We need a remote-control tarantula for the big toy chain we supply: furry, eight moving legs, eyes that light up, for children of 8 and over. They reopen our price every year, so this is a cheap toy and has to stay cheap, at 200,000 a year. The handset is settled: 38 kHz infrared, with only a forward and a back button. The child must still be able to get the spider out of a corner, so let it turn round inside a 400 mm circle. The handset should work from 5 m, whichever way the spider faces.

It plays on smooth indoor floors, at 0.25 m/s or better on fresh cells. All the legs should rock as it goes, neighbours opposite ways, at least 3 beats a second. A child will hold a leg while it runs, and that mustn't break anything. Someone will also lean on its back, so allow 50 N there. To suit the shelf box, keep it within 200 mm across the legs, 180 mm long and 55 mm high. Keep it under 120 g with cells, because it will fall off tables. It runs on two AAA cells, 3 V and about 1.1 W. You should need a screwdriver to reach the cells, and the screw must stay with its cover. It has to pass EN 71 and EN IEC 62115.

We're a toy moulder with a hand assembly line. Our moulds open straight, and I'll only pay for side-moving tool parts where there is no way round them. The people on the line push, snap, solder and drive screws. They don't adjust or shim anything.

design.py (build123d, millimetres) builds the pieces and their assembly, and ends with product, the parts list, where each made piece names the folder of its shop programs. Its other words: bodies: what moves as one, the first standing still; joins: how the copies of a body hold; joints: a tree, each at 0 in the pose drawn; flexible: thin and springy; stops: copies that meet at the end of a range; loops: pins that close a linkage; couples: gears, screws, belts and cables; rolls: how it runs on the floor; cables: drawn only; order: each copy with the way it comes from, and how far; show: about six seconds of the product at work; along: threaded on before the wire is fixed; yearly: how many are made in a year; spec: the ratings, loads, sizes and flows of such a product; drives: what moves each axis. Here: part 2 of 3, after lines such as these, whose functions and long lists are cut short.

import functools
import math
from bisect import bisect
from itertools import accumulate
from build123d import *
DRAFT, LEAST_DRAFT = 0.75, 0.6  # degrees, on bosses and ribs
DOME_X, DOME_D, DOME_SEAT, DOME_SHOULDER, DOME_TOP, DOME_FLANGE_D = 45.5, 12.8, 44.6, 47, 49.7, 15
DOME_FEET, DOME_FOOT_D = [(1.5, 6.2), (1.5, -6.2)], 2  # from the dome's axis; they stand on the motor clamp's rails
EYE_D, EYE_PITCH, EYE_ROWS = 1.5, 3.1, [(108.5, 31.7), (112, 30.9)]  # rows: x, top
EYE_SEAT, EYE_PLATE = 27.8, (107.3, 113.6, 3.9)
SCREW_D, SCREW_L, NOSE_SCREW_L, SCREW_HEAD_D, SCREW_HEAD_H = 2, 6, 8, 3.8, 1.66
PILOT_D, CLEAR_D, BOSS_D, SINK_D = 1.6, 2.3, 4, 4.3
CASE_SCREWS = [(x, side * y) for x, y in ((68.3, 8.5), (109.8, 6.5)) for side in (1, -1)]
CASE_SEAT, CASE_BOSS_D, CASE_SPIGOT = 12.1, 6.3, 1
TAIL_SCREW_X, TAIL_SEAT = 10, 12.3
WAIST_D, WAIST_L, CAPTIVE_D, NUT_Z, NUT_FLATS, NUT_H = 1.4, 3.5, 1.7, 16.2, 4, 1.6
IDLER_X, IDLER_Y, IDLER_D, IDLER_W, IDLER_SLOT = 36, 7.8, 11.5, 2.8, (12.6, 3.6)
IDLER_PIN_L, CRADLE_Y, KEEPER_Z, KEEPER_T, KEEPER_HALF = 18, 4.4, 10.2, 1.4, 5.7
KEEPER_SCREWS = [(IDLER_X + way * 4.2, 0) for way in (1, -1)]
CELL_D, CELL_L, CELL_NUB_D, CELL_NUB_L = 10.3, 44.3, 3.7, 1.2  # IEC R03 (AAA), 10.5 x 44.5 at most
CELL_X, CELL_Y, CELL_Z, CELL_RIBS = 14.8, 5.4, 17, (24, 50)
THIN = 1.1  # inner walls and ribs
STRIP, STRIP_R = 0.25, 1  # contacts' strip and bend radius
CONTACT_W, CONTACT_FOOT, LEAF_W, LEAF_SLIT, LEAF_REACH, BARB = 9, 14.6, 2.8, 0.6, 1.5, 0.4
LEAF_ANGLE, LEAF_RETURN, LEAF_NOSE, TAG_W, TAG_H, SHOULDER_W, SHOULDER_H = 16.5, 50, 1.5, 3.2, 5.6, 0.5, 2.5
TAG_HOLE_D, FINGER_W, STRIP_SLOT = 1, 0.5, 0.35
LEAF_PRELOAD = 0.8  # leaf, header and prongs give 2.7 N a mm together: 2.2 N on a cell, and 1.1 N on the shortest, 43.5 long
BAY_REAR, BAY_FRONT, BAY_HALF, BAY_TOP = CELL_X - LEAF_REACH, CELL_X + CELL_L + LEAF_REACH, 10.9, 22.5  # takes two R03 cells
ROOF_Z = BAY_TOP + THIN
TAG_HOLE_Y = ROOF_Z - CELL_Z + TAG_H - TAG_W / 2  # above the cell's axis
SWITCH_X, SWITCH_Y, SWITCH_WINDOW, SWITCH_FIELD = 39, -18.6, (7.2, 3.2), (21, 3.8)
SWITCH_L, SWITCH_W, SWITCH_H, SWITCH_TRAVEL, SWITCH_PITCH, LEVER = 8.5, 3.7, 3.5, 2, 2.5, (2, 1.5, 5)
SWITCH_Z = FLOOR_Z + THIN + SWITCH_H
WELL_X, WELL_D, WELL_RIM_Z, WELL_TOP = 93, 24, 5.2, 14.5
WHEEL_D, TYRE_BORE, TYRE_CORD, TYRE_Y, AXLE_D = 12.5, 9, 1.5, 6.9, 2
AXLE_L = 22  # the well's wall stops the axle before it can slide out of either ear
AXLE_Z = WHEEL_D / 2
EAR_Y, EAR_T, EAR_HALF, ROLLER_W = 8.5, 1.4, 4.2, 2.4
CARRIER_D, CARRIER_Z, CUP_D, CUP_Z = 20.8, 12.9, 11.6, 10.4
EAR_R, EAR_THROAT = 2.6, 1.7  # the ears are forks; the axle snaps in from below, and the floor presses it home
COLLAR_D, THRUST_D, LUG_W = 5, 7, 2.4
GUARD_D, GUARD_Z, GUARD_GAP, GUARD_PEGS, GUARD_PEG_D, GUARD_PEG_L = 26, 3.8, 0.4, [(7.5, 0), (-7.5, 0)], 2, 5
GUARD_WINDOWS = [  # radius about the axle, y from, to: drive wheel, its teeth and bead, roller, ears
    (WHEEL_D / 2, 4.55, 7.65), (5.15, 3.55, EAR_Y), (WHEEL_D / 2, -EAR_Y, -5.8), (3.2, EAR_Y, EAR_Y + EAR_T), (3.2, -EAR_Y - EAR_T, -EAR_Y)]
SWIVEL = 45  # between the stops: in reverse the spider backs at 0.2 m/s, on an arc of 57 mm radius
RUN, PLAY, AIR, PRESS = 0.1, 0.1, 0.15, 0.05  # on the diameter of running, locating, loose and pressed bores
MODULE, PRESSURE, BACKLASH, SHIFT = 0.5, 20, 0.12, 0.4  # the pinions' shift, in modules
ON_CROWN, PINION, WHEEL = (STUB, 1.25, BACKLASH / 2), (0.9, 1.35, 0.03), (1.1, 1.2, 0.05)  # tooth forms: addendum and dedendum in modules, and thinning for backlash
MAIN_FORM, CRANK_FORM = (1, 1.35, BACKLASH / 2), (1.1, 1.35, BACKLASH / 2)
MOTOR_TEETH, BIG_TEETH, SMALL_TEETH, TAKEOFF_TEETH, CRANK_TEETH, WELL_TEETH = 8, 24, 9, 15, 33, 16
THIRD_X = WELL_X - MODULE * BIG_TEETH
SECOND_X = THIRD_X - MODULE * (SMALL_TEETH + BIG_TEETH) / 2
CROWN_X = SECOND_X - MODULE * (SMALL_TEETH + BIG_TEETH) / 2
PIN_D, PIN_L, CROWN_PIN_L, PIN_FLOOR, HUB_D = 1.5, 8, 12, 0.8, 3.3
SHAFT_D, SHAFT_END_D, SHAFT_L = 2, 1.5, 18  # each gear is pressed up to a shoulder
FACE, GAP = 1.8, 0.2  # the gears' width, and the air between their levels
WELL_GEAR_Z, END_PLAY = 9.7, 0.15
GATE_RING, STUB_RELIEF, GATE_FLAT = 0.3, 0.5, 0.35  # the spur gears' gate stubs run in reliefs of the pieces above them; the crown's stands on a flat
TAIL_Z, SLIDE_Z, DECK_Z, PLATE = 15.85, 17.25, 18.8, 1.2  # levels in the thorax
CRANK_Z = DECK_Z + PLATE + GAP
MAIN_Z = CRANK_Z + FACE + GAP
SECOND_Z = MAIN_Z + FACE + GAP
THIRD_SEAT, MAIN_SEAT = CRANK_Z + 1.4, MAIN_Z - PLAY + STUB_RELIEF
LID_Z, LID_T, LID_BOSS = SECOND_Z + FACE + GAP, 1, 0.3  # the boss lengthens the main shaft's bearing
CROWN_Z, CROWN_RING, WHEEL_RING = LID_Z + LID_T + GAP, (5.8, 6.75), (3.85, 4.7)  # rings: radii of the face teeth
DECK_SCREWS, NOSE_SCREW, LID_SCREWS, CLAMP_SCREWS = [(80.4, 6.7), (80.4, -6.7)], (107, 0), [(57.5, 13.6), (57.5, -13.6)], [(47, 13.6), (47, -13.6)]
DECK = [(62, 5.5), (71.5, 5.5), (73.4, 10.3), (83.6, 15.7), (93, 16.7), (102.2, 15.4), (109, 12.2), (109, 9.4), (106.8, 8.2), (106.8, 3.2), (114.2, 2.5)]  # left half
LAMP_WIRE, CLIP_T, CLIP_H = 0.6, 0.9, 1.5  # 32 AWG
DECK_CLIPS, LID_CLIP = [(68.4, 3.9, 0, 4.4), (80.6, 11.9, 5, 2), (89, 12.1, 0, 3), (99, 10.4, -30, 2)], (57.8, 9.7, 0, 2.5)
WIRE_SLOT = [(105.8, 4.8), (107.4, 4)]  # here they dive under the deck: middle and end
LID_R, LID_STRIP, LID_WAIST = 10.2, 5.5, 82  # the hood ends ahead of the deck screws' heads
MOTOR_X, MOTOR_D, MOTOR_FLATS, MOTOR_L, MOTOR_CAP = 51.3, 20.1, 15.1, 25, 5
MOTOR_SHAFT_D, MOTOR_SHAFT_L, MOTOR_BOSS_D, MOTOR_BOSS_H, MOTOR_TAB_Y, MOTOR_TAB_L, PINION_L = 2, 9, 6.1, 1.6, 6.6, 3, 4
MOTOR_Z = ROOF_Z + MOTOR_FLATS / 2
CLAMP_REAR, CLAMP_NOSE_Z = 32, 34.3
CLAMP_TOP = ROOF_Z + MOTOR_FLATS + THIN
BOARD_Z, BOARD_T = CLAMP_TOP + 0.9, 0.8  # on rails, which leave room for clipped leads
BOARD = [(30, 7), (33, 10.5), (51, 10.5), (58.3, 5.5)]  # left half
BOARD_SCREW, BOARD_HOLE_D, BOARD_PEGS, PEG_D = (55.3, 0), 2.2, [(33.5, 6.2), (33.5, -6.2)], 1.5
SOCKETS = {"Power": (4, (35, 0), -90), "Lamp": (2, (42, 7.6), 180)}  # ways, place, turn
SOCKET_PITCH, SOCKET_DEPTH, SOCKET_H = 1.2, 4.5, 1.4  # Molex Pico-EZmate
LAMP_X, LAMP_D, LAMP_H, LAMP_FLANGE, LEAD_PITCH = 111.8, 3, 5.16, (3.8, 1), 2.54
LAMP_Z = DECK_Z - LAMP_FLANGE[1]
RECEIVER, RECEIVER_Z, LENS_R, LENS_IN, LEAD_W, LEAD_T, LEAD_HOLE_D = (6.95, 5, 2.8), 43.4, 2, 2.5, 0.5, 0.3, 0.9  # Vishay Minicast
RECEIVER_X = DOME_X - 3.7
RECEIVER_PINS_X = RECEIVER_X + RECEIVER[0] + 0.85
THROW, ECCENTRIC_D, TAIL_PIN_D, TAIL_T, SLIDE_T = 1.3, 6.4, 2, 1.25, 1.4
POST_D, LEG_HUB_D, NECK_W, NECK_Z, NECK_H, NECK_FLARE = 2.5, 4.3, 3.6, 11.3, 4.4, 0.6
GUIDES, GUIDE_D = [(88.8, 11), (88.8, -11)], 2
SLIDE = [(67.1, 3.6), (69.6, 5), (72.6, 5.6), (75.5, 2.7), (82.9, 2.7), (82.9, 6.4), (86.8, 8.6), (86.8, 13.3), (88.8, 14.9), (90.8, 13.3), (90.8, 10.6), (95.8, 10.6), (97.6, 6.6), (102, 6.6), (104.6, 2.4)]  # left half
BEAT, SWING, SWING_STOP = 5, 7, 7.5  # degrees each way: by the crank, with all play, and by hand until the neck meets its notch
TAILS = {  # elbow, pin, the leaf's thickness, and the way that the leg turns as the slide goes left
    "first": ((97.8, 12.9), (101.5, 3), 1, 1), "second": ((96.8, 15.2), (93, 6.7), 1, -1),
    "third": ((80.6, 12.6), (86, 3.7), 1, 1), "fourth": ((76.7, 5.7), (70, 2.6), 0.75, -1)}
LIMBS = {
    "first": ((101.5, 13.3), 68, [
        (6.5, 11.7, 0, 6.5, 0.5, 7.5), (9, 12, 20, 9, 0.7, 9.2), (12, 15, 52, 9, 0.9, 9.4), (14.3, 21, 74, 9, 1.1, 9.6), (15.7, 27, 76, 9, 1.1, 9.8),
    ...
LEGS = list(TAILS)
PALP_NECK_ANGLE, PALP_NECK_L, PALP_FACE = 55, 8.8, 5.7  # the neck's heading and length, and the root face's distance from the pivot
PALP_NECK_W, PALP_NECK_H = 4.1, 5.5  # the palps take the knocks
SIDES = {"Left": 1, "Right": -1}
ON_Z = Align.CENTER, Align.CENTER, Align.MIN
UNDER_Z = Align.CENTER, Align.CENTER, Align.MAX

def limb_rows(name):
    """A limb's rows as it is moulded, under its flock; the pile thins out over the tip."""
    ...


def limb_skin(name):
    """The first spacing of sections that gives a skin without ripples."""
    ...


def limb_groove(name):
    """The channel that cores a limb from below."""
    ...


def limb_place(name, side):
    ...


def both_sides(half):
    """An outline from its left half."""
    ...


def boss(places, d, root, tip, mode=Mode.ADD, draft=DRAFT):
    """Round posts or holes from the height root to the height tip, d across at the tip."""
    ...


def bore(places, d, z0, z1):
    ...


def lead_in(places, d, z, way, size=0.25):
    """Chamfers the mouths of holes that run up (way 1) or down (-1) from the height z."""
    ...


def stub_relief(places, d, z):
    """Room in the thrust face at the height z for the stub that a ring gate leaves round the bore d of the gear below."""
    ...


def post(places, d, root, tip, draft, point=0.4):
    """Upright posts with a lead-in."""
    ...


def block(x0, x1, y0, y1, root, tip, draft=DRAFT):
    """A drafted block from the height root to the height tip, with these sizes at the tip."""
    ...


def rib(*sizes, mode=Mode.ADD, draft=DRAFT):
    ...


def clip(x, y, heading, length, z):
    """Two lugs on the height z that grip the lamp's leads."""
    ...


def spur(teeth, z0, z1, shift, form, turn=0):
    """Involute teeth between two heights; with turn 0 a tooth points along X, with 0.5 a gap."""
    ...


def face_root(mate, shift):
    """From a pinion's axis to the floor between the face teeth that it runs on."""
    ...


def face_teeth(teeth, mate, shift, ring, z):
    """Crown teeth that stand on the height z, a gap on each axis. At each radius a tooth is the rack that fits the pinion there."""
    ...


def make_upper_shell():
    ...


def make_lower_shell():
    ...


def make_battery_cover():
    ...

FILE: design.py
def make_idler_keeper():
    """Its blade lies on the idlers' pin and takes the load from the floor."""
    with BuildPart() as keeper:
        with BuildSketch(Plane.XY.offset(KEEPER_Z)):
            SlotCenterPoint((IDLER_X, 0), KEEPER_SCREWS[0], SCREW_HEAD_D + 2.4)
            with Locations((IDLER_X, 0)):
                RectangleRounded(3.6, 2 * KEEPER_HALF + 0.2, 0.5)
        extrude(amount=KEEPER_T)
        rib(IDLER_X - 0.65, IDLER_X + 0.65, -KEEPER_HALF, KEEPER_HALF, KEEPER_Z, (IDLER_D + PIN_D) / 2)
        bore(KEEPER_SCREWS, CLEAR_D, KEEPER_Z, KEEPER_Z + KEEPER_T)
    return keeper.part


def make_dome():
    """The infrared window, about its own axis."""
    outer, inner, under = DOME_D / 2, DOME_D / 2 - THIN, DOME_SEAT - 1
    with BuildPart() as dome:
        with BuildSketch(Plane.XZ):
            with BuildLine():
                Polyline((inner - 0.05, DOME_SHOULDER - 0.4), (inner, DOME_SEAT - 0.1), (inner + 0.5, under), (DOME_FLANGE_D / 2, under), (DOME_FLANGE_D / 2, DOME_SEAT), (outer, DOME_SEAT), (outer, DOME_SHOULDER))
                TangentArc((0, DOME_TOP), (outer, DOME_SHOULDER), tangent=(1, 0))
                Line((0, DOME_TOP), (0, DOME_TOP - THIN))
                TangentArc((0, DOME_TOP - THIN), (inner - 0.05, DOME_SHOULDER - 0.4), tangent=(1, 0))
            make_face()
        revolve(axis=Axis.Z)
        boss(DOME_FEET, DOME_FOOT_D, under + 0.1, BOARD_Z + AIR)
    return dome.part


def make_eye_insert():
    """Six light pipes on a plate; a seventh below takes the lamp's light, so that no lead goes to the upper shell."""
    x0, x1, half = EYE_PLATE
    with BuildPart() as eyes:
        with BuildSketch(Plane.XY.offset(EYE_SEAT)), Locations(((x0 + x1) / 2, 0)):
            RectangleRounded(x1 - x0, 2 * half + 0.2, 1.2)
        extrude(amount=-THIN)
        for x, top in EYE_ROWS:
            boss([(x, k * EYE_PITCH) for k in (-1, 0, 1)], EYE_D, EYE_SEAT, top - 0.2, draft=0)
        fillet([e for e in eyes.edges().filter_by(GeomType.CIRCLE) if e.center().Z > EYE_SEAT + 1], 0.5)
        boss([(LAMP_X, 0)], LAMP_D, EYE_SEAT - THIN, LAMP_Z + LAMP_H + 0.4)
    return eyes.part


# ================================================================ Limbs

def tail_points(name):
    """A tail's elbow and pin, seen from the leg's pivot along its heading."""
    pivot, heading, _ = LIMBS[name]
    return [(Vector(point) - Vector(pivot)).rotate(Axis.Z, -heading) for point in TAILS[name][:2]]


def hub_bore(d):
    """It has its post's taper."""
    boss([(0, 0)], d, NECK_Z, DECK_Z + PLATE - 0.4, Mode.SUBTRACT, draft=LEAST_DRAFT)
    lead_in([(0, 0)], d + 2 * (DECK_Z - NECK_Z) * math.tan(math.radians(LEAST_DRAFT)), NECK_Z, 1, 0.2)


def hub():
    """It is widest at the tails' level, where a leg's mould parts."""
    for end in (NECK_Z, DECK_Z - GAP):
        boss([(0, 0)], LEG_HUB_D - 2 * abs(end - TAIL_Z) * math.tan(math.radians(DRAFT)), TAIL_Z, end)
    chamfer(edges().group_by(Axis.Z)[-1], 0.4)
    hub_bore(POST_D)


def neck(high, *sections):
    """From the pivot along X, through sections of reach, width to the right and width to the left."""
    lean = high * math.tan(math.radians(DRAFT))
    return Solid.make_loft([Wire.make_polygon([(x, -a, NECK_Z), (x, b, NECK_Z), (x, b - lean, NECK_Z + high), (x, lean - a, NECK_Z + high)]) for x, a, b in sections], ruled=True)


def leg_neck(name):
    """It flares into the leg's root face, and ends inside the thigh."""
    (face, *_, offset, width), half = limb_rows(name)[0], NECK_W / 2
    right, left = (min(half + NECK_FLARE, width / 2 - 0.2 + way * offset) for way in (-1, 1))
    return neck(NECK_H, (0, half, half), (face - NECK_FLARE, half, half), (face + 0.2, right, left), (face + 2.6, half - offset, half + offset))


@functools.cache
def make_leg(name):
    """A left leg about its pivot: hub, sprung tail and pin inside the shell, then neck, thigh, knee, shin and foot along X."""
    (elbow, pin), leaf = tail_points(name), TAILS[name][2]
    with BuildPart() as root:
        add(leg_neck(name))
        with BuildSketch(Plane.XY.offset(TAIL_Z)):
            with BuildLine():
                FilletPolyline((0, 0), elbow, pin, radius=0.9)
            trace(line_width=leaf)
        extrude(amount=TAIL_T)
        hub()
        post([(pin.X, pin.Y)], TAIL_PIN_D, TAIL_Z, SLIDE_Z + SLIDE_T, 0)
    with BuildPart() as leg:
        add(limb_skin(name))
        add(root.part)
        add(limb_groove(name), mode=Mode.SUBTRACT)
    return leg.part


@functools.cache
def make_palp():
    """The left palp: its hub is pressed on a post under the deck, and the shells' notches close round its neck."""
    half = PALP_NECK_W / 2
    with BuildPart() as root:
        add(Rot(Z=PALP_NECK_ANGLE) * neck(PALP_NECK_H, (0, half, half), (PALP_FACE - NECK_FLARE, half, half), (PALP_FACE + 0.2, half + NECK_FLARE, half), (PALP_NECK_L, half + NECK_FLARE, 0.6)))
        boss([(0, 0)], LEG_HUB_D - 0.2, NECK_Z, DECK_Z - PLAY / 2)
        hub_bore(POST_D - RUN - PRESS)
    with BuildPart() as palp:
        add(limb_skin("palp"))
        add([limb_groove("palp"), Rot(Z=PALP_NECK_ANGLE) * block(-10, PALP_FACE, -12, 12, 0, 25, 0)], mode=Mode.SUBTRACT)
        add(root.part)
    return palp.part


def make_limb(name, side):
    """Any of the ten limbs; those of the right side are mirrored."""
    left = make_leg(name) if name in LEGS else make_palp()
    if side > 0:
        return left
    with BuildPart() as right:
        add(left)
        mirror(about=Plane.XZ, mode=Mode.REPLACE)
    return right.part


def slot_way(name, side):
    """The way that a tail's pin goes in the slide, from the middle to one end of the stroke."""
    (x, y), (_, (px, py), _, turn) = LIMBS[name][0], TAILS[name]
    way = Vector(y - py, px - x) * turn * math.radians(BEAT) - Vector(0, THROW)
    return Vector(way.X, side * way.Y)


def tail_pin(name, side):
    return Vector(TAILS[name][1][0], side * TAILS[name][1][1])


def make_leg_slide():
    """Moves across the body on two posts far apart. Its slots lean forward and back in turn, so neighbouring legs swing against each other."""
    with BuildPart() as slide:
        with BuildSketch(Plane.XY.offset(SLIDE_Z)) as outline:
            Polygon(*reversed(both_sides(SLIDE)), align=None)
            fillet(outline.vertices(), 0.8)
            with Locations((WELL_X, 0)):
                SlotCenterToCenter(2 * THROW + 0.2, ECCENTRIC_D + RUN, mode=Mode.SUBTRACT)
            with Locations(*GUIDES):
                SlotCenterToCenter(2 * THROW + 0.2, GUIDE_D + RUN, rotation=90, mode=Mode.SUBTRACT)
            for name in LEGS:
                for side in SIDES.values():
                    SlotCenterPoint(tail_pin(name, side), tail_pin(name, side) + slot_way(name, side) * 1.1, TAIL_PIN_D + RUN, mode=Mode.SUBTRACT)
        extrude(amount=SLIDE_T)
        slots = slide.faces().sort_by(Axis.Z)[0].inner_wires().sort_by(SortBy.LENGTH)[:-1]
        chamfer([edge for slot in slots for edge in slot.edges()], 0.3)
    return slide.part


# ================================================================ Gearbox

def make_deck():
    """The gearbox's floor; it also steadies the posts, keeps hubs and slide down, and carries the lamp and its leads."""
    top, lamp = DECK_Z + PLATE, [(LAMP_X, 0)]
    second = LIMBS["second"][0]
    with BuildPart() as deck:
        with BuildSketch(Plane.XY.offset(DECK_Z)) as outline:
            Polygon(*reversed(both_sides(DECK)), align=None)
            fillet(outline.vertices(), 1)
            SlotCenterPoint(*WIRE_SLOT, 2 * LAMP_WIRE + 0.3, mode=Mode.SUBTRACT)
            with Locations(*both_sides([(second[0], second[1] + 1)])):  # the second pair's seats are open to the edge
                Rectangle(POST_D + PLAY / 2, 2, mode=Mode.SUBTRACT)
        extrude(amount=PLATE)
        pins = ((THIRD_X, THIRD_SEAT - END_PLAY, DECK_Z + PIN_FLOOR), (SECOND_X, MAIN_Z - GAP - END_PLAY, DECK_Z + PIN_FLOOR), (CROWN_X, SECOND_Z - PLAY, top))  # the crown's seat sets its mesh
        for x, seat, floor in pins:
            boss([(x, 0)], HUB_D + 0.2, top, seat)
            bore([(x, 0)], PIN_D - PRESS, floor, seat)
            lead_in([(x, 0)], PIN_D - PRESS, seat, -1, 0.2)
        boss(lamp, LAMP_D + 2 * CLIP_T, top, top + 1)
        for sizes in DECK_CLIPS:
            clip(*sizes, top)
        bore([(WELL_X, 0)], ECCENTRIC_D + 2 * THROW + 0.8, DECK_Z, top)
        bore([*DECK_SCREWS, NOSE_SCREW], CLEAR_D, DECK_Z, top)
        for places, d, end in ((both_sides([limb[0] for limb in LIMBS.values()]), POST_D + PLAY / 2, top), (lamp, LAMP_D - PRESS, top + 1)):
            bore(places, d, DECK_Z, end)
            lead_in(places, d, DECK_Z, 1, 0.3)
    return deck.part


def lid_hood(inset, top):
    """The hood over the crank and main gears, so far inside its outer face."""
    with BuildSketch(Plane.XY.offset(DECK_Z + PLATE - inset), mode=Mode.PRIVATE) as outline:
        with BuildLine():
            r, narrow = LID_R - inset, LID_R - inset - 0.7
            Polyline((WELL_X, r), (LID_WAIST - 2, narrow), (LID_WAIST - 2, -narrow), (WELL_X, -r))
            ThreePointArc((WELL_X, -r), (WELL_X + r, 0), (WELL_X, r))
        make_face()
    return Solid.extrude_taper(outline.sketch.face(), (0, 0, top - DECK_Z - PLATE + inset), DRAFT)


def make_gearbox_lid():
    foot = DECK_Z + PLATE
    with BuildPart() as lid:
        add(lid_hood(0, LID_Z + LID_T))
        add([lid_hood(LID_T, LID_Z), block(0, LID_WAIST, -20, 20, 0, 40, 0)], mode=Mode.SUBTRACT)
        with BuildSketch(Plane.XY.offset(LID_Z)):
            Polygon(*reversed(both_sides([(LID_SCREWS[0][0], LID_STRIP), (SECOND_X - 1, LID_STRIP), (LID_WAIST + 0.5, LID_R - 1.6)])), align=None)
            SlotCenterPoint((LID_SCREWS[0][0], 0), LID_SCREWS[0], SCREW_HEAD_D + 1)
        extrude(amount=LID_T)
        with BuildSketch(Plane.XY.offset(foot)):
            with Locations(NOSE_SCREW):
                Circle(SCREW_HEAD_D / 2 + 0.4)
                Rectangle(NOSE_SCREW[0] - WELL_X - LID_R + 0.7, SCREW_HEAD_D + 0.8, align=(Align.MAX, Align.CENTER))
        extrude(amount=PLATE)
        clip(*LID_CLIP, LID_Z + LID_T)
        bore([*LID_SCREWS, NOSE_SCREW], CLEAR_D, DECK_Z, CROWN_Z)
        bore([(CROWN_X, 0)], MODULE * (SMALL_TEETH + 4), LID_Z, CROWN_Z)
        boss([(WELL_X, 0)], HUB_D, LID_Z, LID_Z + LID_T + LID_BOSS)
        for places, d in (([(SECOND_X, 0), (THIRD_X, 0)], PIN_D + PLAY), ([(WELL_X, 0)], SHAFT_END_D + RUN)):
            bore(places, d, LID_Z, LID_Z + LID_T + LID_BOSS)
            stub_relief(places, d, LID_Z)
            lead_in(places, d, LID_Z + STUB_RELIEF, 1, 0.15)
    return lid.part


def saddle(grow, x0, x1, foot=ROOF_Z):
    """The motor's outline with legs down to the bay's roof, so much larger, from x0 to x1."""
    r, flat = MOTOR_D / 2 + grow, MOTOR_FLATS / 2 + grow - PLAY
    with BuildSketch(Plane.YZ.offset(x0), mode=Mode.PRIVATE) as outline:
        with BuildLine():
            for side in SIDES.values():
                shoulder, flank = (side * math.sqrt(r * r - flat * flat), MOTOR_Z + flat), (side * r, MOTOR_Z)
                RadiusArc(shoulder, flank, side * r)
                Polyline(flank, (side * (r + 0.12), foot), (0, foot))
                Line(shoulder, (0, MOTOR_Z + flat))
        make_face()
    return Solid.extrude(outline.sketch.face(), (x1 - x0, 0, 0))


def make_motor_clamp():
    """Holds the motor down, steadies the crown's pin, keeps the switch in its pocket and carries the board."""
    front, nose_top = MOTOR_X + PLAY + THIN, CLAMP_NOSE_Z + THIN
    with BuildPart() as clamp:
        add(saddle(THIN + PLAY, CLAMP_REAR - 1, front + 1))
        rib(CLAMP_REAR, front, -MOTOR_D, MOTOR_D, ROOF_Z, CLAMP_TOP, mode=Mode.INTERSECT)
        with BuildSketch(Plane.XY.offset(ROOF_Z)):
            SlotCenterPoint((CLAMP_SCREWS[0][0], 0), CLAMP_SCREWS[0], SCREW_HEAD_D + 1.2)
            with Locations((SWITCH_X - 2.5, SWITCH_Y + 0.7)):
                Rectangle(CLAMP_SCREWS[0][0] - SWITCH_X + 2.5, -SWITCH_Y - 3, align=Align.MIN)
        extrude(amount=PLATE)
        rib(SWITCH_X - 2, SWITCH_X + 2, SWITCH_Y + 0.8, SWITCH_Y + 1.75, ROOF_Z + 0.1, SWITCH_Z + 0.05)
        with BuildSketch(Plane.XY.offset(CLAMP_NOSE_Z)):
            SlotCenterPoint(((MOTOR_X + CROWN_X) / 2, 0), (CROWN_X, 0), 5)
        extrude(amount=THIN)
        rib(MOTOR_X, CROWN_X - 1, -THIN / 2, THIN / 2, nose_top - 0.1, nose_top + 2)
        boss([BOARD_SCREW], BOSS_D, nose_top - 0.1, BOARD_Z)
        boss([(CROWN_X, 0)], HUB_D + 0.2, CLAMP_NOSE_Z + 0.1, CROWN_Z + FACE + GAP)
        post(BOARD_PEGS, PEG_D, CLAMP_TOP - 0.5, BOARD_Z + BOARD_T + 0.3, 0, 0.3)
        for x, y in BOARD_PEGS:
            rib(x, MOTOR_X, y - THIN / 2, y + THIN / 2, CLAMP_TOP - 0.5, BOARD_Z)
        for reach, top in ((MOTOR_X + PLAY, CLAMP_TOP), (front + 1, MOTOR_Z + 0.05)):  # the motor's room, and the window for the cradle's wall
            add(saddle(PLAY, CLAMP_REAR - 1, front + 2, ROOF_Z - 1) & block(0, reach, -MOTOR_D, MOTOR_D, ROOF_Z - 1, top), mode=Mode.SUBTRACT)
        with Locations((front - THIN / 2, 0, MOTOR_Z)):
            Cylinder((MOTOR_BOSS_D + PLAY) / 2, THIN + 1, rotation=(0, 90, 0), mode=Mode.SUBTRACT)
        bore(CLAMP_SCREWS, CLEAR_D, ROOF_Z, ROOF_Z + PLATE)
        bore([BOARD_SCREW], PILOT_D, CLAMP_NOSE_Z, BOARD_Z)
        bore([(CROWN_X, 0)], PIN_D + PLAY, CROWN_Z, DECK_Z + PLATE + CROWN_PIN_L + 0.3)
        lead_in([(CROWN_X, 0)], PIN_D + PLAY, CROWN_Z + FACE + GAP, 1)
    return clamp.part


def axle_bore(d, z0, z1, chamfer_size=0.15):
    """A gear's bore, with a lead-in at its lower end."""
    bore([(0, 0)], d, z0, z1)
    lead_in([(0, 0)], d, z0, 1, chamfer_size)

def make_motor_pinion():
    with BuildPart() as gear:
        spur(MOTOR_TEETH, 0, PINION_L, SHIFT, ON_CROWN)
        axle_bore(MOTOR_SHAFT_D - PRESS, 0, PINION_L)
    return gear.part


def make_crown_gear():
    floor = MOTOR_Z - face_root(MOTOR_TEETH, SHIFT)
    with BuildPart() as gear:
        spur(SMALL_TEETH, SECOND_Z - PLAY, CROWN_Z, SHIFT, PINION)
        boss([(0, 0)], 2 * CROWN_RING[1] + 0.15, CROWN_Z, floor, draft=0)
        boss([(0, 0)], HUB_D, CROWN_Z, CROWN_Z + FACE, draft=0)
        face_teeth(BIG_TEETH, MOTOR_TEETH, SHIFT, CROWN_RING, floor)
        split(bisect_by=Plane.YZ.offset(CROWN_RING[1] - GATE_FLAT), keep=Keep.BOTTOM)
        axle_bore(PIN_D + RUN, SECOND_Z - PLAY, CROWN_Z + FACE)
    return gear.part


def make_second_gear():
    with BuildPart() as gear:
        spur(SMALL_TEETH, MAIN_Z - GAP, SECOND_Z, SHIFT, PINION)
        spur(BIG_TEETH, SECOND_Z, SECOND_Z + FACE, -SHIFT, WHEEL, turn=0.5)
        boss([(0, 0)], HUB_D, SECOND_Z, LID_Z - PLAY, draft=0)
        axle_bore(PIN_D + RUN, MAIN_Z - GAP, LID_Z)
    return gear.part


def make_third_gear():
    """Its wheel passes the drive on to the main shaft; its pinion turns the crank."""
    with BuildPart() as gear:
        spur(TAKEOFF_TEETH, CRANK_Z, MAIN_Z, SHIFT / 2, CRANK_FORM)
        spur(BIG_TEETH, MAIN_Z, MAIN_Z + FACE, -SHIFT, WHEEL, turn=0.5)
        boss([(0, 0)], HUB_D, MAIN_Z, LID_Z - PLAY, draft=0)
        boss([(0, 0)], HUB_D + 0.8, CRANK_Z, THIRD_SEAT, Mode.SUBTRACT)
        axle_bore(PIN_D + RUN, THIRD_SEAT, LID_Z)
    return gear.part


def make_main_gear():
    with BuildPart() as gear:
        spur(BIG_TEETH, MAIN_Z, MAIN_Z + FACE, SHIFT, MAIN_FORM)
        boss([(0, 0)], SHAFT_END_D + 2.4, MAIN_Z - PLAY, LID_Z - PLAY, draft=0)
        stub_relief([(0, 0)], SHAFT_D + RUN, MAIN_Z - PLAY)
        axle_bore(SHAFT_END_D - PRESS, MAIN_SEAT, LID_Z, 0.1)
    return gear.part


def make_crank_gear():
    """Runs free on the main shaft; its eccentric moves the leg slide."""
    with BuildPart() as gear:
        spur(CRANK_TEETH, CRANK_Z, CRANK_Z + FACE, -SHIFT / 2, CRANK_FORM)
        boss([(THROW, 0)], ECCENTRIC_D, CRANK_Z, SLIDE_Z - 0.05, draft=0)
        chamfer(gear.edges().group_by(Axis.Z)[0], 0.3)
        axle_bore(SHAFT_D + RUN, SLIDE_Z - 0.05, MAIN_Z)
    return gear.part


def make_well_gear():
    with BuildPart() as gear:
        spur(WELL_TEETH, WELL_GEAR_Z, WELL_GEAR_Z + FACE + GAP, 0, ON_CROWN)
        boss([(0, 0)], SHAFT_END_D + 2.4, WELL_GEAR_Z, CARRIER_Z - PLAY, draft=0)
        bore([(0, 0)], SHAFT_END_D - PRESS, WELL_GEAR_Z, CARRIER_Z)
        lead_in([(0, 0)], SHAFT_END_D - PRESS, CARRIER_Z - PLAY, -1, 0.1)
    return gear.part


# ================================================================ Carrier and wheels

def make_carrier():
    """About the swivel axis: collar and thrust shoulder above the disc, the stop lug behind, the gear's cup and two forked ears below."""
    top, axis = CARRIER_Z + PLATE, [(0, 0)]
    with BuildPart() as carrier:
        with BuildSketch(Plane.YZ) as ears:
            with Locations((EAR_Y + EAR_T / 2, CARRIER_Z), (-EAR_Y - EAR_T / 2, CARRIER_Z)):
                Trapezoid(EAR_T + 0.2, CARRIER_Z, 89.25, rotation=180, align=(Align.CENTER, Align.MIN))
        extrude(ears.sketch, EAR_HALF + 1, both=True)
        with BuildSketch(Plane.XZ) as side:
            with Locations((0, AXLE_Z)):
                Circle(EAR_R)
            with Locations((0, CARRIER_Z)):
                Rectangle(2 * EAR_HALF, 0.2)
            make_hull()
        extrude(side.sketch, CARRIER_D, both=True, mode=Mode.INTERSECT)
        boss(axis, CARRIER_D - 0.2, CARRIER_Z, 0, Mode.INTERSECT, draft=0.45)
        boss(axis, CARRIER_D, CARRIER_Z, top, draft=0)
        rib(-WELL_D / 2 + 0.45, 0, -LUG_W / 2, LUG_W / 2, CARRIER_Z, top, draft=0)
        boss(axis, THRUST_D, top, WELL_TOP, draft=0)
        boss(axis, COLLAR_D, top, SLIDE_Z - PLAY, draft=0)
        chamfer(carrier.edges().group_by(Axis.Z)[-1], 0.3)
        with BuildSketch(Plane.XY.offset(CUP_Z)) as cup:  # open toward the drive wheel; its back keeps the roller in place
            Circle(CUP_D / 2)
            Circle(CUP_D / 2 - 0.95, mode=Mode.SUBTRACT)
            with Locations((0, 2.6)):
                Rectangle(CUP_D, CUP_D, align=(Align.CENTER, Align.MIN), mode=Mode.SUBTRACT)
        extrude(cup.sketch, CARRIER_Z - CUP_Z)
        boss(GUARD_PEGS, GUARD_PEG_D + 2, CARRIER_Z + 0.1, GUARD_Z + THIN)  # posts for the wheel guard
        bore(GUARD_PEGS, GUARD_PEG_D - PRESS, GUARD_Z + THIN, CARRIER_Z)
        lead_in(GUARD_PEGS, GUARD_PEG_D - PRESS, GUARD_Z + THIN, 1)
        axle_bore(SHAFT_D + RUN, CARRIER_Z, SLIDE_Z)
        with BuildSketch(Plane.XZ) as fork, Locations((0, AXLE_Z)):
            Circle((AXLE_D - PRESS) / 2)
            half = EAR_THROAT / 2
            Polygon((half, 0), (-half, 0), (-half, -0.9), (-half - 0.5, -EAR_R), (half + 0.5, -EAR_R), (half, -0.9), align=None)
        extrude(fork.sketch, CARRIER_D, both=True, mode=Mode.SUBTRACT)
    return carrier.part


def make_wheel_guard():
    """About the swivel axis: turns with the carrier and keeps hair from the axle and the well gear. The drive wheel's teeth reach through it."""
    top = GUARD_Z + THIN
    with BuildPart() as guard:
        boss([(0, 0)], GUARD_D, GUARD_Z, top, draft=0)
        post(GUARD_PEGS, GUARD_PEG_D, top - 0.1, top + GUARD_PEG_L, 0)
        for radius, y0, y1 in GUARD_WINDOWS:
            with Locations((0, (y0 + y1) / 2, AXLE_Z)):
                Cylinder(radius + GUARD_GAP, y1 - y0 + 2 * GUARD_GAP, rotation=(90, 0, 0), mode=Mode.SUBTRACT)
    return guard.part


def wheel_levels():
    """Depths under the drive wheel's toothed face: the tyre's seat from and to, and the hub's end."""
    inner = face_root(WELL_TEETH, 0)
    return TYRE_Y - TYRE_CORD / 2 - inner, TYRE_Y + 0.45 - inner, EAR_Y - PLAY - inner


def make_drive_wheel():
    """Crown teeth on z = 0; below them the flange, the seat that stretches the tyre, and a bead that keeps it on."""
    seat, hub, rim = WHEEL_D / 2 - TYRE_CORD + 0.08, AXLE_D / 2 + THIN, WHEEL_D / 2 - 0.3
    flange, bead, back = wheel_levels()
    with BuildPart() as wheel:
        with BuildSketch(Plane.XZ):
            Polygon((0, 0), (0, -back), (hub - 0.1, -back), (hub, -flange), (seat - THIN - 0.1, -flange), (seat - THIN, -back + 0.3), (seat + 0.1, -back + 0.3), (seat + 0.3, -bead - 0.3),
                    (seat, -bead), (seat, -flange), (rim, -flange), (rim, -0.3), (rim - 0.3, 0), align=None)
        revolve(axis=Axis.Z)
        face_teeth(WELL_TEETH, WELL_TEETH, 0, WHEEL_RING, 0)
        bore([(0, 0)], AXLE_D + RUN, -back, 0)
        lead_in([(0, 0)], AXLE_D + RUN, 0, -1, 0.15)
    return wheel.part


def free_wheel(d, width, edge, pin):
    """A dished wheel about its middle that runs free on a pin."""
    with BuildPart() as wheel:
        Cylinder(d / 2, width)
        fillet(wheel.edges().filter_by(GeomType.CIRCLE), edge)
        for way in (1, -1):
            with BuildSketch(Plane.XY.offset(way * width / 2)) as dish:
                Circle(d / 2 - edge - 0.9)
                Circle(pin / 2 + 1.1, mode=Mode.SUBTRACT)
            extrude(dish.sketch, -way * 0.5, mode=Mode.SUBTRACT)
        axle_bore(pin + RUN, -width / 2, width / 2)
    return wheel.part


def make_roller():
    """It is fitted with its gate toward the drive wheel, where the stub stands free."""
    return free_wheel(WHEEL_D, ROLLER_W, 0.4, AXLE_D)


def make_idler():
    return free_wheel(IDLER_D, IDLER_W, 1.2, PIN_D)


# ================================================================ Shafts and pins

def wire_pin(d, length):
    with BuildPart() as pin:
        Cylinder(d / 2, length, align=ON_Z)
        chamfer(pin.edges().filter_by(GeomType.CIRCLE), d / 10)
    return pin.part


def shaft_profile():
    """Half the main shaft's section, as (radius, height): a thinner end and a shoulder for each gear."""
    end, body, point = SHAFT_END_D / 2, SHAFT_D / 2, 0.3
    low, high = CARRIER_Z - PLAY - WELL_GEAR_Z, MAIN_SEAT - WELL_GEAR_Z
    return [(0, 0), (end - point / 2, 0), (end, point), (end, low), (body, low), (body, high), (end, high), (end, SHAFT_L - point), (end - point / 2, SHAFT_L), (0, SHAFT_L)]


def make_main_shaft():
    """Its top stands out of the lid and bears on the anvil while the well gear is pressed on flush."""
    with BuildPart() as shaft:
        with BuildSketch(Plane.XZ):
            Polygon(*shaft_profile(), align=None)
        revolve(axis=Axis.Z)
    return shaft.part


def make_axle():
    return wire_pin(AXLE_D, AXLE_L)


def make_crown_pin():
    return wire_pin(PIN_D, CROWN_PIN_L)


def make_gear_pin():
    return wire_pin(PIN_D, PIN_L)


# ================================================================ Contacts and board

def leaf_sizes():
    """Length of the leaf's straight arm, and how far above the cell's axis its first bend begins."""
    angle, span = math.radians(LEAF_ANGLE), 2 * STRIP_R + STRIP
    arm = (LEAF_REACH + LEAF_PRELOAD - STRIP - span * (1 - math.cos(angle))) / math.sin(angle)
    return arm, span * math.sin(angle) + arm * math.cos(angle)


def prongs(x, leaf_end):
    """A contact's edge below the bay's roof, from left to right: the leaf between two prongs, each with a barbed finger that springs out under the roof.
    Y is the height above the cell's axis."""
    half, foot, under, slit = CONTACT_W / 2, CONTACT_FOOT - CELL_Z, BAY_TOP - CELL_Z - 0.05, leaf_sizes()[1] + 0.4
    prong = [(LEAF_W / 2, leaf_end), (LEAF_W / 2, slit), (LEAF_W / 2 + LEAF_SLIT, slit), (LEAF_W / 2 + LEAF_SLIT, foot), (half, foot)]
    finger = [(half, under - 1.6), (half + BARB, under), (half - FINGER_W, under), (half - FINGER_W, foot + 0.8), (half - 2 * FINGER_W, foot + 0.8), (half - 2 * FINGER_W, under + 0.4)]
    right = [*prong, *finger, (half, under + 0.4), (half, ROOF_Z - CELL_Z)]
    return [*((x - a, b) for a, b in reversed(right)), *((x + a, b) for a, b in right)]


def contact_outline(places, leaf_end):
    """The flat of a contact: with one leaf it has a solder tag, with two it links the cells."""
    roof, out = ROOF_Z - CELL_Z, places[-1] + CONTACT_W / 2 + SHOULDER_W
    top = [(out, roof), (out, roof + SHOULDER_H)] + [(TAG_W / 2, roof + SHOULDER_H), (TAG_W / 2, roof + TAG_H)] * (len(places) == 1)
    return [*(p for x in places for p in prongs(x, leaf_end)), *top, *((-a, b) for a, b in reversed(top))]


def contact(places):
    arm, root = leaf_sizes()
    with BuildPart() as strip:
        with BuildSketch():
            Polygon(*contact_outline(places, root), align=None)
            if len(places) == 1:
                with Locations((0, TAG_HOLE_Y)):
                    Circle(TAG_HOLE_D / 2, mode=Mode.SUBTRACT)
        extrude(amount=STRIP)
        for x in places:
            with BuildSketch(Plane.YZ.offset(x)) as leaf:
                with BuildLine():
                    rise = JernArc((root, STRIP / 2), (-1, 0), STRIP_R + STRIP / 2, -LEAF_ANGLE)
                    straight = Line(rise @ 1, rise @ 1 + (rise % 1) * arm)
                    nose = JernArc(straight @ 1, straight % 1, STRIP_R + STRIP / 2, LEAF_RETURN)
                    Line(nose @ 1, nose @ 1 + (nose % 1) * LEAF_NOSE)
                trace(line_width=STRIP)
            extrude(leaf.sketch, LEAF_W / 2, both=True)
    return strip.part


def make_cell_contact():
    return contact([0])


def make_cell_link():
    return contact([-CELL_Y, CELL_Y])


def make_receiver_board():
    with BuildPart() as board:
        with BuildSketch():
            Polygon(*reversed(both_sides(BOARD)), align=None)
            with Locations(BOARD_SCREW):
                Circle(BOARD_HOLE_D / 2, mode=Mode.SUBTRACT)
            with Locations(*BOARD_PEGS):
                Circle((PEG_D + 2 * PLAY) / 2, mode=Mode.SUBTRACT)
            with Locations(*[(DOME_X + x, y) for x, y in DOME_FEET]):
                Circle(DOME_FOOT_D / 2 + 0.4, mode=Mode.SUBTRACT)
            with Locations((RECEIVER_PINS_X, 0)), GridLocations(0, LEAD_PITCH, 1, 3):
                Circle(LEAD_HOLE_D / 2, mode=Mode.SUBTRACT)
        extrude(amount=BOARD_T)
    return board.part


# ================================================================ Bought parts

def motor_can(width, top, length):
    with BuildSketch(Plane.XY.offset(top)) as outline:
        Circle(width / 2)
        Rectangle(width + 1, MOTOR_FLATS + width - MOTOR_D, mode=Mode.INTERSECT)
    extrude(outline.sketch, -length)


def make_motor():
    with BuildPart() as motor:
        motor_can(MOTOR_D, 0, MOTOR_L - MOTOR_CAP)
        fillet(motor.faces().sort_by(Axis.Z)[-1].edges(), 0.9)
        motor_can(MOTOR_D - 1, MOTOR_CAP - MOTOR_L, MOTOR_CAP)
        Cylinder(MOTOR_BOSS_D / 2, MOTOR_BOSS_H, align=ON_Z)
        Cylinder(MOTOR_SHAFT_D / 2 + 0.02, 2 * MOTOR_BOSS_H + 2, mode=Mode.SUBTRACT)
        with Locations((0, 0, -MOTOR_L)):
            Cylinder(MOTOR_BOSS_D / 2, MOTOR_TAB_L / 2, align=UNDER_Z)
            with Locations((MOTOR_TAB_Y, 0), (-MOTOR_TAB_Y, 0)):
                Box(0.4, MOTOR_D / 10, MOTOR_TAB_L, align=UNDER_Z)
    return motor.part


def make_motor_shaft():
    with BuildPart() as shaft:
        boss([(0, 0)], MOTOR_SHAFT_D, -MOTOR_BOSS_H - 0.9, MOTOR_SHAFT_L, draft=0)
        chamfer(shaft.edges().group_by(Axis.Z)[-1], 0.2)
    return shaft.part


def make_switch_body():
    with BuildPart() as body:
        Box(SWITCH_L - 0.4, SWITCH_W - 0.4, SWITCH_H, align=ON_Z)
        with Locations((0, 0, SWITCH_H)):
            Box(SWITCH_L, SWITCH_W, SWITCH_H - 0.8, align=UNDER_Z)
            Box(LEVER[0] + SWITCH_TRAVEL + 0.2, LEVER[1] + 0.2, 2, mode=Mode.SUBTRACT)
        with Locations((0, 0, -1.2)), GridLocations(SWITCH_PITCH, 0, 3, 1):
            Box(0.6, 0.4, 4)
    return body.part


def make_switch_lever():
    with BuildPart() as lever:
        with Locations((-SWITCH_TRAVEL / 2, 0, SWITCH_H - 0.95)):
            Box(LEVER[0], LEVER[1], LEVER[2] + 0.95, align=ON_Z)
    return lever.part


def make_socket(ways):
    """A keyed low socket; the wires leave toward -Y."""
    wide = SOCKET_PITCH * ways
    with BuildPart() as socket:
        Box(wide + 1.8, SOCKET_DEPTH, SOCKET_H, align=ON_Z)
        add(make_plug(ways, PRESS), mode=Mode.SUBTRACT)
    return socket.part


def make_plug(ways, tighter=0):
    wide = SOCKET_PITCH * ways - tighter
    with BuildPart() as plug:
        with Locations((0, -0.4, 0.3)):
            Box(wide + 0.2, SOCKET_DEPTH - 0.8, SOCKET_H - 0.15, align=ON_Z)
            Box(wide + 1, 1.2, SOCKET_H - 0.15, align=ON_Z)  # keys
    return plug.part


def make_lamp():
    with BuildPart() as lamp:
        Cylinder(LAMP_D / 2, LAMP_H, align=ON_Z)
        fillet(lamp.edges().group_by(Axis.Z)[-1], LAMP_D / 2 - 0.05)
        Cylinder(LAMP_FLANGE[0] / 2, LAMP_FLANGE[1], align=ON_Z)
        with GridLocations(LEAD_PITCH, 0, 2, 1):
            Box(LEAD_W, LEAD_W, 4, align=UNDER_Z)
    return lamp.part


def make_receiver():
    """Lens up; its three leads are bent down through the board."""
    long, wide, thick = RECEIVER
    with BuildPart() as receiver:
        rib(RECEIVER_X, RECEIVER_X + long, -wide / 2, wide / 2, RECEIVER_Z, RECEIVER_Z + thick, draft=0)
        with Locations((RECEIVER_X + LENS_IN, 0, RECEIVER_Z + thick)):
            Sphere(LENS_R, arc_size1=0, align=ON_Z)
        for y in (-LEAD_PITCH, 0, LEAD_PITCH):
            with BuildSketch(Plane.XZ.offset(y)) as leg:
                with BuildLine():
                    FilletPolyline((RECEIVER_X + long - 1, RECEIVER_Z + 0.75), (RECEIVER_PINS_X, RECEIVER_Z + 0.75), (RECEIVER_PINS_X, BOARD_Z - 0.7), radius=0.6)
                trace(line_width=LEAD_T)
            extrude(leg.sketch, LEAD_W / 2, both=True)
    return receiver.part


def make_cell():
    with BuildPart() as cell:
        Cylinder(CELL_D / 2, CELL_L - CELL_NUB_L, align=ON_Z)
        chamfer(cell.edges().filter_by(GeomType.CIRCLE), 0.4)
        Cylinder(CELL_NUB_D / 2, CELL_L, align=ON_Z)
    return cell.part


def make_tyre():
    """As it sits, stretched by 7 per cent."""
    with BuildPart() as tyre:
        Torus((WHEEL_D - TYRE_CORD) / 2, TYRE_CORD / 2)
    return tyre.part


def make_idler_pin():
    return wire_pin(PIN_D, IDLER_PIN_L)


def screw_head():
    Cylinder(SCREW_HEAD_D / 2, SCREW_HEAD_H, align=ON_Z)
    fillet(edges().group_by(Axis.Z)[-1], 0.7)
    for turn in (0, 90):
        add(Rot(Z=turn) * block(-0.6, 0.6, -0.2, 0.2, SCREW_HEAD_H + 0.1, 0.6, 0).fuse(block(-1.1, 1.1, -0.2, 0.2, SCREW_HEAD_H + 0.1, 1.1, 0)), mode=Mode.SUBTRACT)


def make_screw(length=SCREW_L):
    with BuildPart() as screw:
        screw_head()
        boss([(0, 0)], SCREW_D, 0, 1.6 - length, draft=0)
        with Locations((0, 0, -length)):
            Cone(0.2, SCREW_D / 2, 1.6, align=ON_Z)
    return screw.part


def make_cover_screw():
    with BuildPart() as screw:
        screw_head()
        boss([(0, 0)], WAIST_D, 0, -WAIST_L, draft=0)
        boss([(0, 0)], SCREW_D, -WAIST_L, -SCREW_L, draft=0)
        chamfer(screw.edges().group_by(Axis.Z)[0], 0.25)
    return screw.part


def make_cover_nut():
    with BuildPart() as nut:
        with BuildSketch():
            RegularPolygon(NUT_FLATS / 2, 6, major_radius=False)
            Circle(SCREW_D / 2, mode=Mode.SUBTRACT)
        extrude(amount=NUT_H)
    return nut.part


# ================================================================ Assembly

def across(x, y, z):
    """Lays a piece's Z toward the spider's right."""
    return Location((x, y, z), (90, 0, 0))


def along(x, y, z, way=1):
    """Lays a piece's Z forward, or backward."""
    return Location((x, y, z), (0, 90 * way, 0))


def on_bay_wall(x, y, way):
    return Plane((x, y, CELL_Z), x_dir=(0, way, 0), z_dir=(way, 0, 0)).location


def socket_place(name):
    _, (x, y), turn = SOCKETS[name]
    return Location((x, y, BOARD_Z + BOARD_T), turn)


if __name__ == "__main__":
    screw, idler, cell, cell_contact, gear_pin = make_screw(), make_idler(), make_cell(), make_cell_contact(), make_gear_pin()
    on_switch = Location((SWITCH_X, SWITCH_Y, SWITCH_Z), (180, 0, 0))
    on_motor = along(MOTOR_X, 0, MOTOR_Z) * Rot(Z=90)
    assembly = Compound(children=[
        make_lower_shell(),  # Lower shell-1
        make_upper_shell(),  # Upper shell-1
        make_battery_cover(),  # Battery cover-1
        Pos(DOME_X, 0) * make_dome(),  # Dome-1
        make_eye_insert(),  # Eye insert-1
        Pos(LAMP_X, 0, LAMP_Z) * make_lamp(),  # Eye lamp-1
        limb_place("first", 1) * make_limb("first", 1),  # Left first leg-1
        limb_place("second", 1) * make_limb("second", 1),  # Left second leg-1
        limb_place("third", 1) * make_limb("third", 1),  # Left third leg-1
        limb_place("fourth", 1) * make_limb("fourth", 1),  # Left fourth leg-1
        limb_place("palp", 1) * make_limb("palp", 1),  # Left palp-1
        limb_place("first", -1) * make_limb("first", -1),  # Right first leg-1
        limb_place("second", -1) * make_limb("second", -1),  # Right second leg-1
        limb_place("third", -1) * make_limb("third", -1),  # Right third leg-1
        limb_place("fourth", -1) * make_limb("fourth", -1),  # Right fourth leg-1
        limb_place("palp", -1) * make_limb("palp", -1),  # Right palp-1
        make_leg_slide(),  # Leg slide-1
        make_deck(),  # Gearbox deck-1
        make_gearbox_lid(),  # Gearbox lid-1
        make_motor_clamp(),  # Motor clamp-1
        on_motor * make_motor(),  # Motor-1
        on_motor * make_motor_shaft(),  # Motor shaft-1
        along(MOTOR_X + MOTOR_SHAFT_L - PINION_L - GAP, 0, MOTOR_Z) * make_motor_pinion(),  # Motor pinion-1
        Pos(CROWN_X, 0) * make_crown_gear(),  # Crown gear-1
        Pos(SECOND_X, 0) * make_second_gear(),  # Second gear-1
        Pos(THIRD_X, 0) * make_third_gear(),  # Third gear-1
        Pos(WELL_X, 0) * make_main_gear(),  # Main gear-1
        Pos(WELL_X, 0) * make_crank_gear(),  # Crank gear-1
        Pos(WELL_X, 0) * make_well_gear(),  # Well gear-1
        Pos(CROWN_X, 0, DECK_Z + PLATE) * make_crown_pin(),  # Crown pin-1
        *[Pos(x, 0, DECK_Z + PIN_FLOOR) * gear_pin for x in (SECOND_X, THIRD_X)],  # Gear pin
        Pos(WELL_X, 0, WELL_GEAR_Z) * make_main_shaft(),  # Main shaft-1
        Pos(WELL_X, 0) * make_carrier(),  # Carrier-1
        Pos(WELL_X, 0) * make_wheel_guard(),  # Wheel guard-1
        across(WELL_X, face_root(WELL_TEETH, 0), AXLE_Z) * make_drive_wheel(),  # Drive wheel-1
        across(WELL_X, TYRE_Y, AXLE_Z) * make_tyre(),  # Tyre-1
        across(WELL_X, -EAR_Y + 2 * PLAY + ROLLER_W / 2, AXLE_Z) * Rot(Y=180) * make_roller(),  # Roller-1
        across(WELL_X, AXLE_L / 2, AXLE_Z) * make_axle(),  # Axle-1
        *[across(IDLER_X, side * IDLER_Y, IDLER_D / 2) * idler for side in SIDES.values()],  # Idler
        across(IDLER_X, IDLER_PIN_L / 2, IDLER_D / 2) * make_idler_pin(),  # Idler pin-1
        make_idler_keeper(),  # Idler keeper-1
        along(CELL_X, CELL_Y, CELL_Z) * cell,  # Cell-1
        along(CELL_X + CELL_L, -CELL_Y, CELL_Z, -1) * cell,  # Cell-2
        *[on_bay_wall(BAY_REAR, side * CELL_Y, 1) * cell_contact for side in SIDES.values()],  # Cell contact
        on_bay_wall(BAY_FRONT, 0, -1) * make_cell_link(),  # Cell link-1
        on_switch * make_switch_body(),  # Switch body-1
        on_switch * make_switch_lever(),  # Switch lever-1
        Pos(0, 0, BOARD_Z) * make_receiver_board(),  # Receiver board-1
        make_receiver(),  # Infrared receiver-1
        socket_place("Power") * make_socket(SOCKETS["Power"][0]),  # Power socket-1
        socket_place("Power") * make_plug(SOCKETS["Power"][0]),  # Power plug-1
        socket_place("Lamp") * make_socket(SOCKETS["Lamp"][0]),  # Lamp socket-1
        socket_place("Lamp") * make_plug(SOCKETS["Lamp"][0]),  # Lamp plug-1
        *[Location((x, y, CASE_SEAT), (180, 0, 0)) * screw for x, y in CASE_SCREWS],  # Case screw
        Location((TAIL_SCREW_X, 0, TAIL_SEAT), (180, 0, 0)) * make_cover_screw(),  # Cover screw-1
        Location((TAIL_SCREW_X, 0, NUT_Z), 30) * make_cover_nut(),  # Cover nut-1
        *[Pos(x, y, DECK_Z + PLATE) * screw for x, y in DECK_SCREWS],  # Deck screw
        *[Pos(x, y, LID_Z + LID_T) * screw for x, y in LID_SCREWS],  # Lid screw
        Pos(*NOSE_SCREW, DECK_Z + 2 * PLATE) * make_screw(NOSE_SCREW_L),  # Nose screw-1
        *[Pos(x, y, KEEPER_Z + KEEPER_T) * screw for x, y in KEEPER_SCREWS],  # Keeper screw
        *[Pos(x, y, ROOF_Z + PLATE) * screw for x, y in CLAMP_SCREWS],  # Clamp screw
        Pos(*BOARD_SCREW, BOARD_Z + BOARD_T) * screw,  # Board screw-1
    ])


def made(name, material, finish):
    return {name: {"folder": name.lower().replace(" ", "_"), "material": material, "finish": finish}}


def hinge(name, moves, at, axis, on="frame", **more):
    return {"name": name, "type": "hinge", "on": on, "moves": moves, "at": list(at), "axis": axis, **more}


def put(*copies, way=(0, 0, 1), travel=35):
    return {"put": list(copies), "from": list(way), "travel": travel}


def lead(colour, d, *points):
    """A stranded wire through these points; none crosses a moving joint."""
    ways = [Vector(points[min(k + 1, len(points) - 1)]) - Vector(points[max(k - 1, 0)]) for k in range(len(points))]
    return {"d": d, "finish": f"{colour} plastic", "through": [["frame", list(p), list(way.normalized())] for p, way in zip(points, ways)]}


def through_clip(sizes, z):
    x, y, heading, length = sizes
    return [tuple((Location((x, y, z), heading) * Pos(way * length / 2, 0)).position) for way in (-1, 1)]


def beside(way, side):
    """One lead of a pair that lies flat along that way."""
    ahead = [Vector(way[min(k + 1, len(way) - 1)][:2]) - Vector(way[max(k - 1, 0)][:2]) for k in range(len(way))]
    return [tuple(Vector(p) + Vector(-a.Y, a.X).normalized() * side * LAMP_WIRE / 2) for p, a in zip(way, ahead)]


def plug_way(name, number, out=0):
    """Where a wire leaves its plug, or so far out from there."""
    return tuple((socket_place(name) * Pos((number - (SOCKETS[name][0] + 1) / 2) * SOCKET_PITCH, -SOCKET_DEPTH / 2 - out, 0.9)).position)


FLOCKED, GUNMETAL, WHITE, DARK, RED = "#54230f felt", "#66665f plastic", "white plastic", "#45453f plastic", "#6a101e plastic"
POM, MOTOR, SWITCH = "acetal (POM)", "small brushed DC motor 130, 3 V, 12000 rpm, knurled shaft", "slide switch SPDT 0.5 A, 8.5 x 3.7, 2 mm travel, lever 5"
UP, DOWN, LEFT = [0, 0, 1], [0, 0, -1], [0, 1, 0]
LEG_NAMES = {f"{hand} {name} leg": (name, side) for hand, side in SIDES.items() for name in LEGS}
TAG_Z, MOTOR_TAB_X, SWITCH_PIN_Z = CELL_Z + TAG_HOLE_Y, MOTOR_X - MOTOR_L - MOTOR_TAB_L + 0.8, SWITCH_Z + 3.2
POWER_WIRE = 0.8  # 28 AWG
ON_DECK, ON_LID = (z + LAMP_WIRE / 2 + 0.05 for z in (DECK_Z + PLATE, LID_Z + LID_T))
LAMP_WAY = [  # past the motor, over the lid's bar, under the gears along the deck, round the hood, and under the deck's nose
    (42.6, 11.7, 42.1), (45, 13, 40.6), (49.5, 13.2, 36.5), (53, 12.4, 32.3), (54.6, 10.6, 29.2), *through_clip(LID_CLIP, ON_LID + 0.2), (61, 9.3, 27.2), (62.5, 8, 25), (63.3, 6.2, 22.4), (64.4, 4.5, 20.8),
    *through_clip(DECK_CLIPS[0], ON_DECK), (73.3, 5.2, ON_DECK), (75.5, 8, ON_DECK), (77.4, 10.8, ON_DECK), *(p for sizes in DECK_CLIPS[1:3] for p in through_clip(sizes, ON_DECK)), (94.5, 11.9, ON_DECK),
    *through_clip(DECK_CLIPS[3], ON_DECK), (102.2, 7.6, ON_DECK + 0.1), (104, 5.7, ON_DECK + 0.1), (*WIRE_SLOT[0], DECK_Z + PLATE / 2), (107.6, 3.8, 17.8), (109.2, 2.7, 16.6)]
EFFICIENCY = 0.65  # of five moulded meshes

product = {
    "name": "Infrared remote-control",
    "yearly": 200000,
    "pieces": {
        **made("Upper shell", "ABS", FLOCKED), **made("Lower shell", "ABS", GUNMETAL), **made("Battery cover", "ABS", GUNMETAL),
        **made("Dome", "PC", RED), **made("Eye insert", "PC", "#e0201a plastic"),
        **{k: v for name in [*LEG_NAMES, "Left palp", "Right palp"] for k, v in made(name, "PP", FLOCKED).items()},
        **made("Leg slide", POM, WHITE), **made("Gearbox deck", POM, DARK), **made("Gearbox lid", POM, DARK), **made("Motor clamp", "ABS", DARK), **made("Idler keeper", POM, DARK),
        **made("Motor pinion", POM, WHITE), **made("Crown gear", POM, WHITE), **made("Second gear", POM, WHITE), **made("Third gear", POM, WHITE),
        **made("Main gear", POM, WHITE), **made("Crank gear", POM, WHITE), **made("Well gear", POM, WHITE),
        **made("Carrier", POM, DARK), **made("Wheel guard", POM, DARK), **made("Drive wheel", POM, GUNMETAL), **made("Roller", POM, GUNMETAL), **made("Idler", POM, GUNMETAL),
        "Cell contact": {"folder": "cell_contact", "material": "spring steel", "finish": "nickel", "flexible": True},
        "Cell link": {"folder": "cell_link", "material": "spring steel", "finish": "nickel", "flexible": True},
        **made("Receiver board", "FR4", "green plastic"),
        "Motor": {"bought": MOTOR, "material": "steel", "finish": "zinc steel", "grams": 16.6},
        "Motor shaft": {"bought": MOTOR, "material": "steel", "finish": "steel", "grams": 0.27},
        "Switch body": {"bought": SWITCH, "material": "zinc steel", "finish": "zinc steel", "grams": 0.3},
        "Switch lever": {"bought": SWITCH, "material": "pom", "finish": "grey plastic", "grams": 0.04},
        **{f"{name} {half}": {"bought": f"Molex Pico-EZmate {ways}-way {half}, 1.2 mm pitch, keyed, 2 A", "material": "PA6", "finish": finish, "grams": 0.03}
           for name, (ways, _, _) in SOCKETS.items() for half, finish in (("socket", "black plastic"), ("plug", WHITE))},
        "Eye lamp": {"bought": "LED 3", "finish": "red plastic"},
        "Cell": {"bought": "CELL AAA", "grams": 11.5},
        "Tyre": {"bought": f"ORING {TYRE_BORE}x{TYRE_CORD}", "finish": "black rubber"},
        "Infrared receiver": {"bought": "infrared receiver TSOP38238, 38 kHz, 2 to 5.5 V, Minicast", "material": "epoxy", "finish": "black plastic", "grams": 0.2},
        **made("Main shaft", "cold-heading steel C10C", "nickel"),
        **{name: {"bought": f"ISO2338 {d}x{length}"} for name, d, length in (("Axle", AXLE_D, AXLE_L), ("Crown pin", PIN_D, CROWN_PIN_L), ("Gear pin", PIN_D, PIN_L), ("Idler pin", PIN_D, IDLER_PIN_L))},
        "Cover screw": {"bought": f"captive pan head screw M{SCREW_D} x {SCREW_L}, waisted shank", "material": "steel", "finish": "zinc steel", "grams": 0.23,
                        "threads": [{"male": True, "d": SCREW_D, "pitch": 0.4, "from": [0, 0, -WAIST_L], "to": [0, 0, -SCREW_L]}]},
        "Cover nut": {"bought": f"ISO4032 M{SCREW_D}"},
        "Nose screw": {"bought": f"TAPPING {SCREW_D}x{NOSE_SCREW_L}"},
        "Case screw": {"bought": f"TAPPING {SCREW_D}x{SCREW_L}", "finish": "blackened steel"},
        **{f"{name} screw": {"bought": f"TAPPING {SCREW_D}x{SCREW_L}"} for name in ("Deck", "Lid", "Clamp", "Board", "Keeper")}},
    "bodies": {
        "frame": ["Lower shell-1"], "carrier": ["Carrier-1", "Axle-1", "Wheel guard-1"], "wheel": ["Drive wheel-1", "Tyre-1"], "roller": ["Roller-1"],
        "left idler": ["Idler-1"], "right idler": ["Idler-2"], "main shaft": ["Main shaft-1", "Main gear-1", "Well gear-1"],
        "third gear": ["Third gear-1"], "second gear": ["Second gear-1"], "crown gear": ["Crown gear-1"], "rotor": ["Motor shaft-1", "Motor pinion-1"],
        "crank": ["Crank gear-1"], "leg slide": ["Leg slide-1"], "switch lever": ["Switch lever-1"],
        **{leg.lower(): [f"{leg}-1"] for leg in LEG_NAMES}},

    "joins": [
        ["Eye insert-1", "Upper shell-1", "press"], ["Eye lamp-1", "Gearbox deck-1", "press"],
        *[[copy, "Lower shell-1", "press"] for copy in ("Upper shell-1", "Left palp-1", "Right palp-1", "Cover nut-1")], ["Infrared receiver-1", "Receiver board-1", "solder"],
        *[[pin, "Gearbox deck-1", "press"] for pin in ("Crown pin-1", "Gear pin-1", "Gear pin-2")],
        ["Motor pinion-1", "Motor shaft-1", "press"], ["Main gear-1", "Main shaft-1", "press"], ["Well gear-1", "Main shaft-1", "press"],
        ["Axle-1", "Carrier-1", "snap"], ["Wheel guard-1", "Carrier-1", "press"], ["Tyre-1", "Drive wheel-1", "press"],
        *[[strip, "Lower shell-1", "snap"] for strip in ("Cell contact-1", "Cell contact-2", "Cell link-1")],
        *[join for name in SOCKETS for join in ([f"{name} socket-1", "Receiver board-1", "solder"], [f"{name} plug-1", f"{name} socket-1", "press"])]],
    "joints": [
        hinge("swivel", "carrier", (WELL_X, 0, WELL_TOP), UP, range=[0, SWIVEL], holds_by="load"),  # the drive's own torque holds it against either stop
        hinge("wheel", "wheel", (WELL_X, TYRE_Y, AXLE_Z), LEFT, on="carrier"),
        hinge("roller", "roller", (WELL_X, -TYRE_Y, AXLE_Z), LEFT, on="carrier"),
        *[hinge(f"{hand.lower()} idler", f"{hand.lower()} idler", (IDLER_X, side * IDLER_Y, IDLER_D / 2), LEFT) for hand, side in SIDES.items()],
        hinge("main shaft", "main shaft", (WELL_X, 0, MAIN_Z), UP),
        hinge("third gear", "third gear", (THIRD_X, 0, MAIN_Z), UP),
        hinge("second gear", "second gear", (SECOND_X, 0, SECOND_Z), UP),
        hinge("crown gear", "crown gear", (CROWN_X, 0, CROWN_Z), UP),
        hinge("rotor", "rotor", (MOTOR_X, 0, MOTOR_Z), [1, 0, 0]),
        hinge("crank", "crank", (WELL_X, 0, CRANK_Z), UP),
        {"name": "leg slide", "type": "slide", "on": "frame", "moves": "leg slide", "at": [GUIDES[0][0], 0, SLIDE_Z + SLIDE_T / 2], "axis": LEFT, "range": [-THROW, THROW]},
        *[hinge(leg.lower(), leg.lower(), (LIMBS[name][0][0], side * LIMBS[name][0][1], TAIL_Z), UP, range=[-SWING, SWING]) for leg, (name, side) in LEG_NAMES.items()],
        {"name": "switch", "type": "slide", "on": "frame", "moves": "switch lever", "at": [SWITCH_X, SWITCH_Y, SWITCH_Z - SWITCH_H], "axis": [1, 0, 0], "range": [0, SWITCH_TRAVEL]}],
    "stops": [{"joint": "swivel", "at": angle, "between": ["Carrier-1", "Lower shell-1"]} for angle in (0, SWIVEL)],
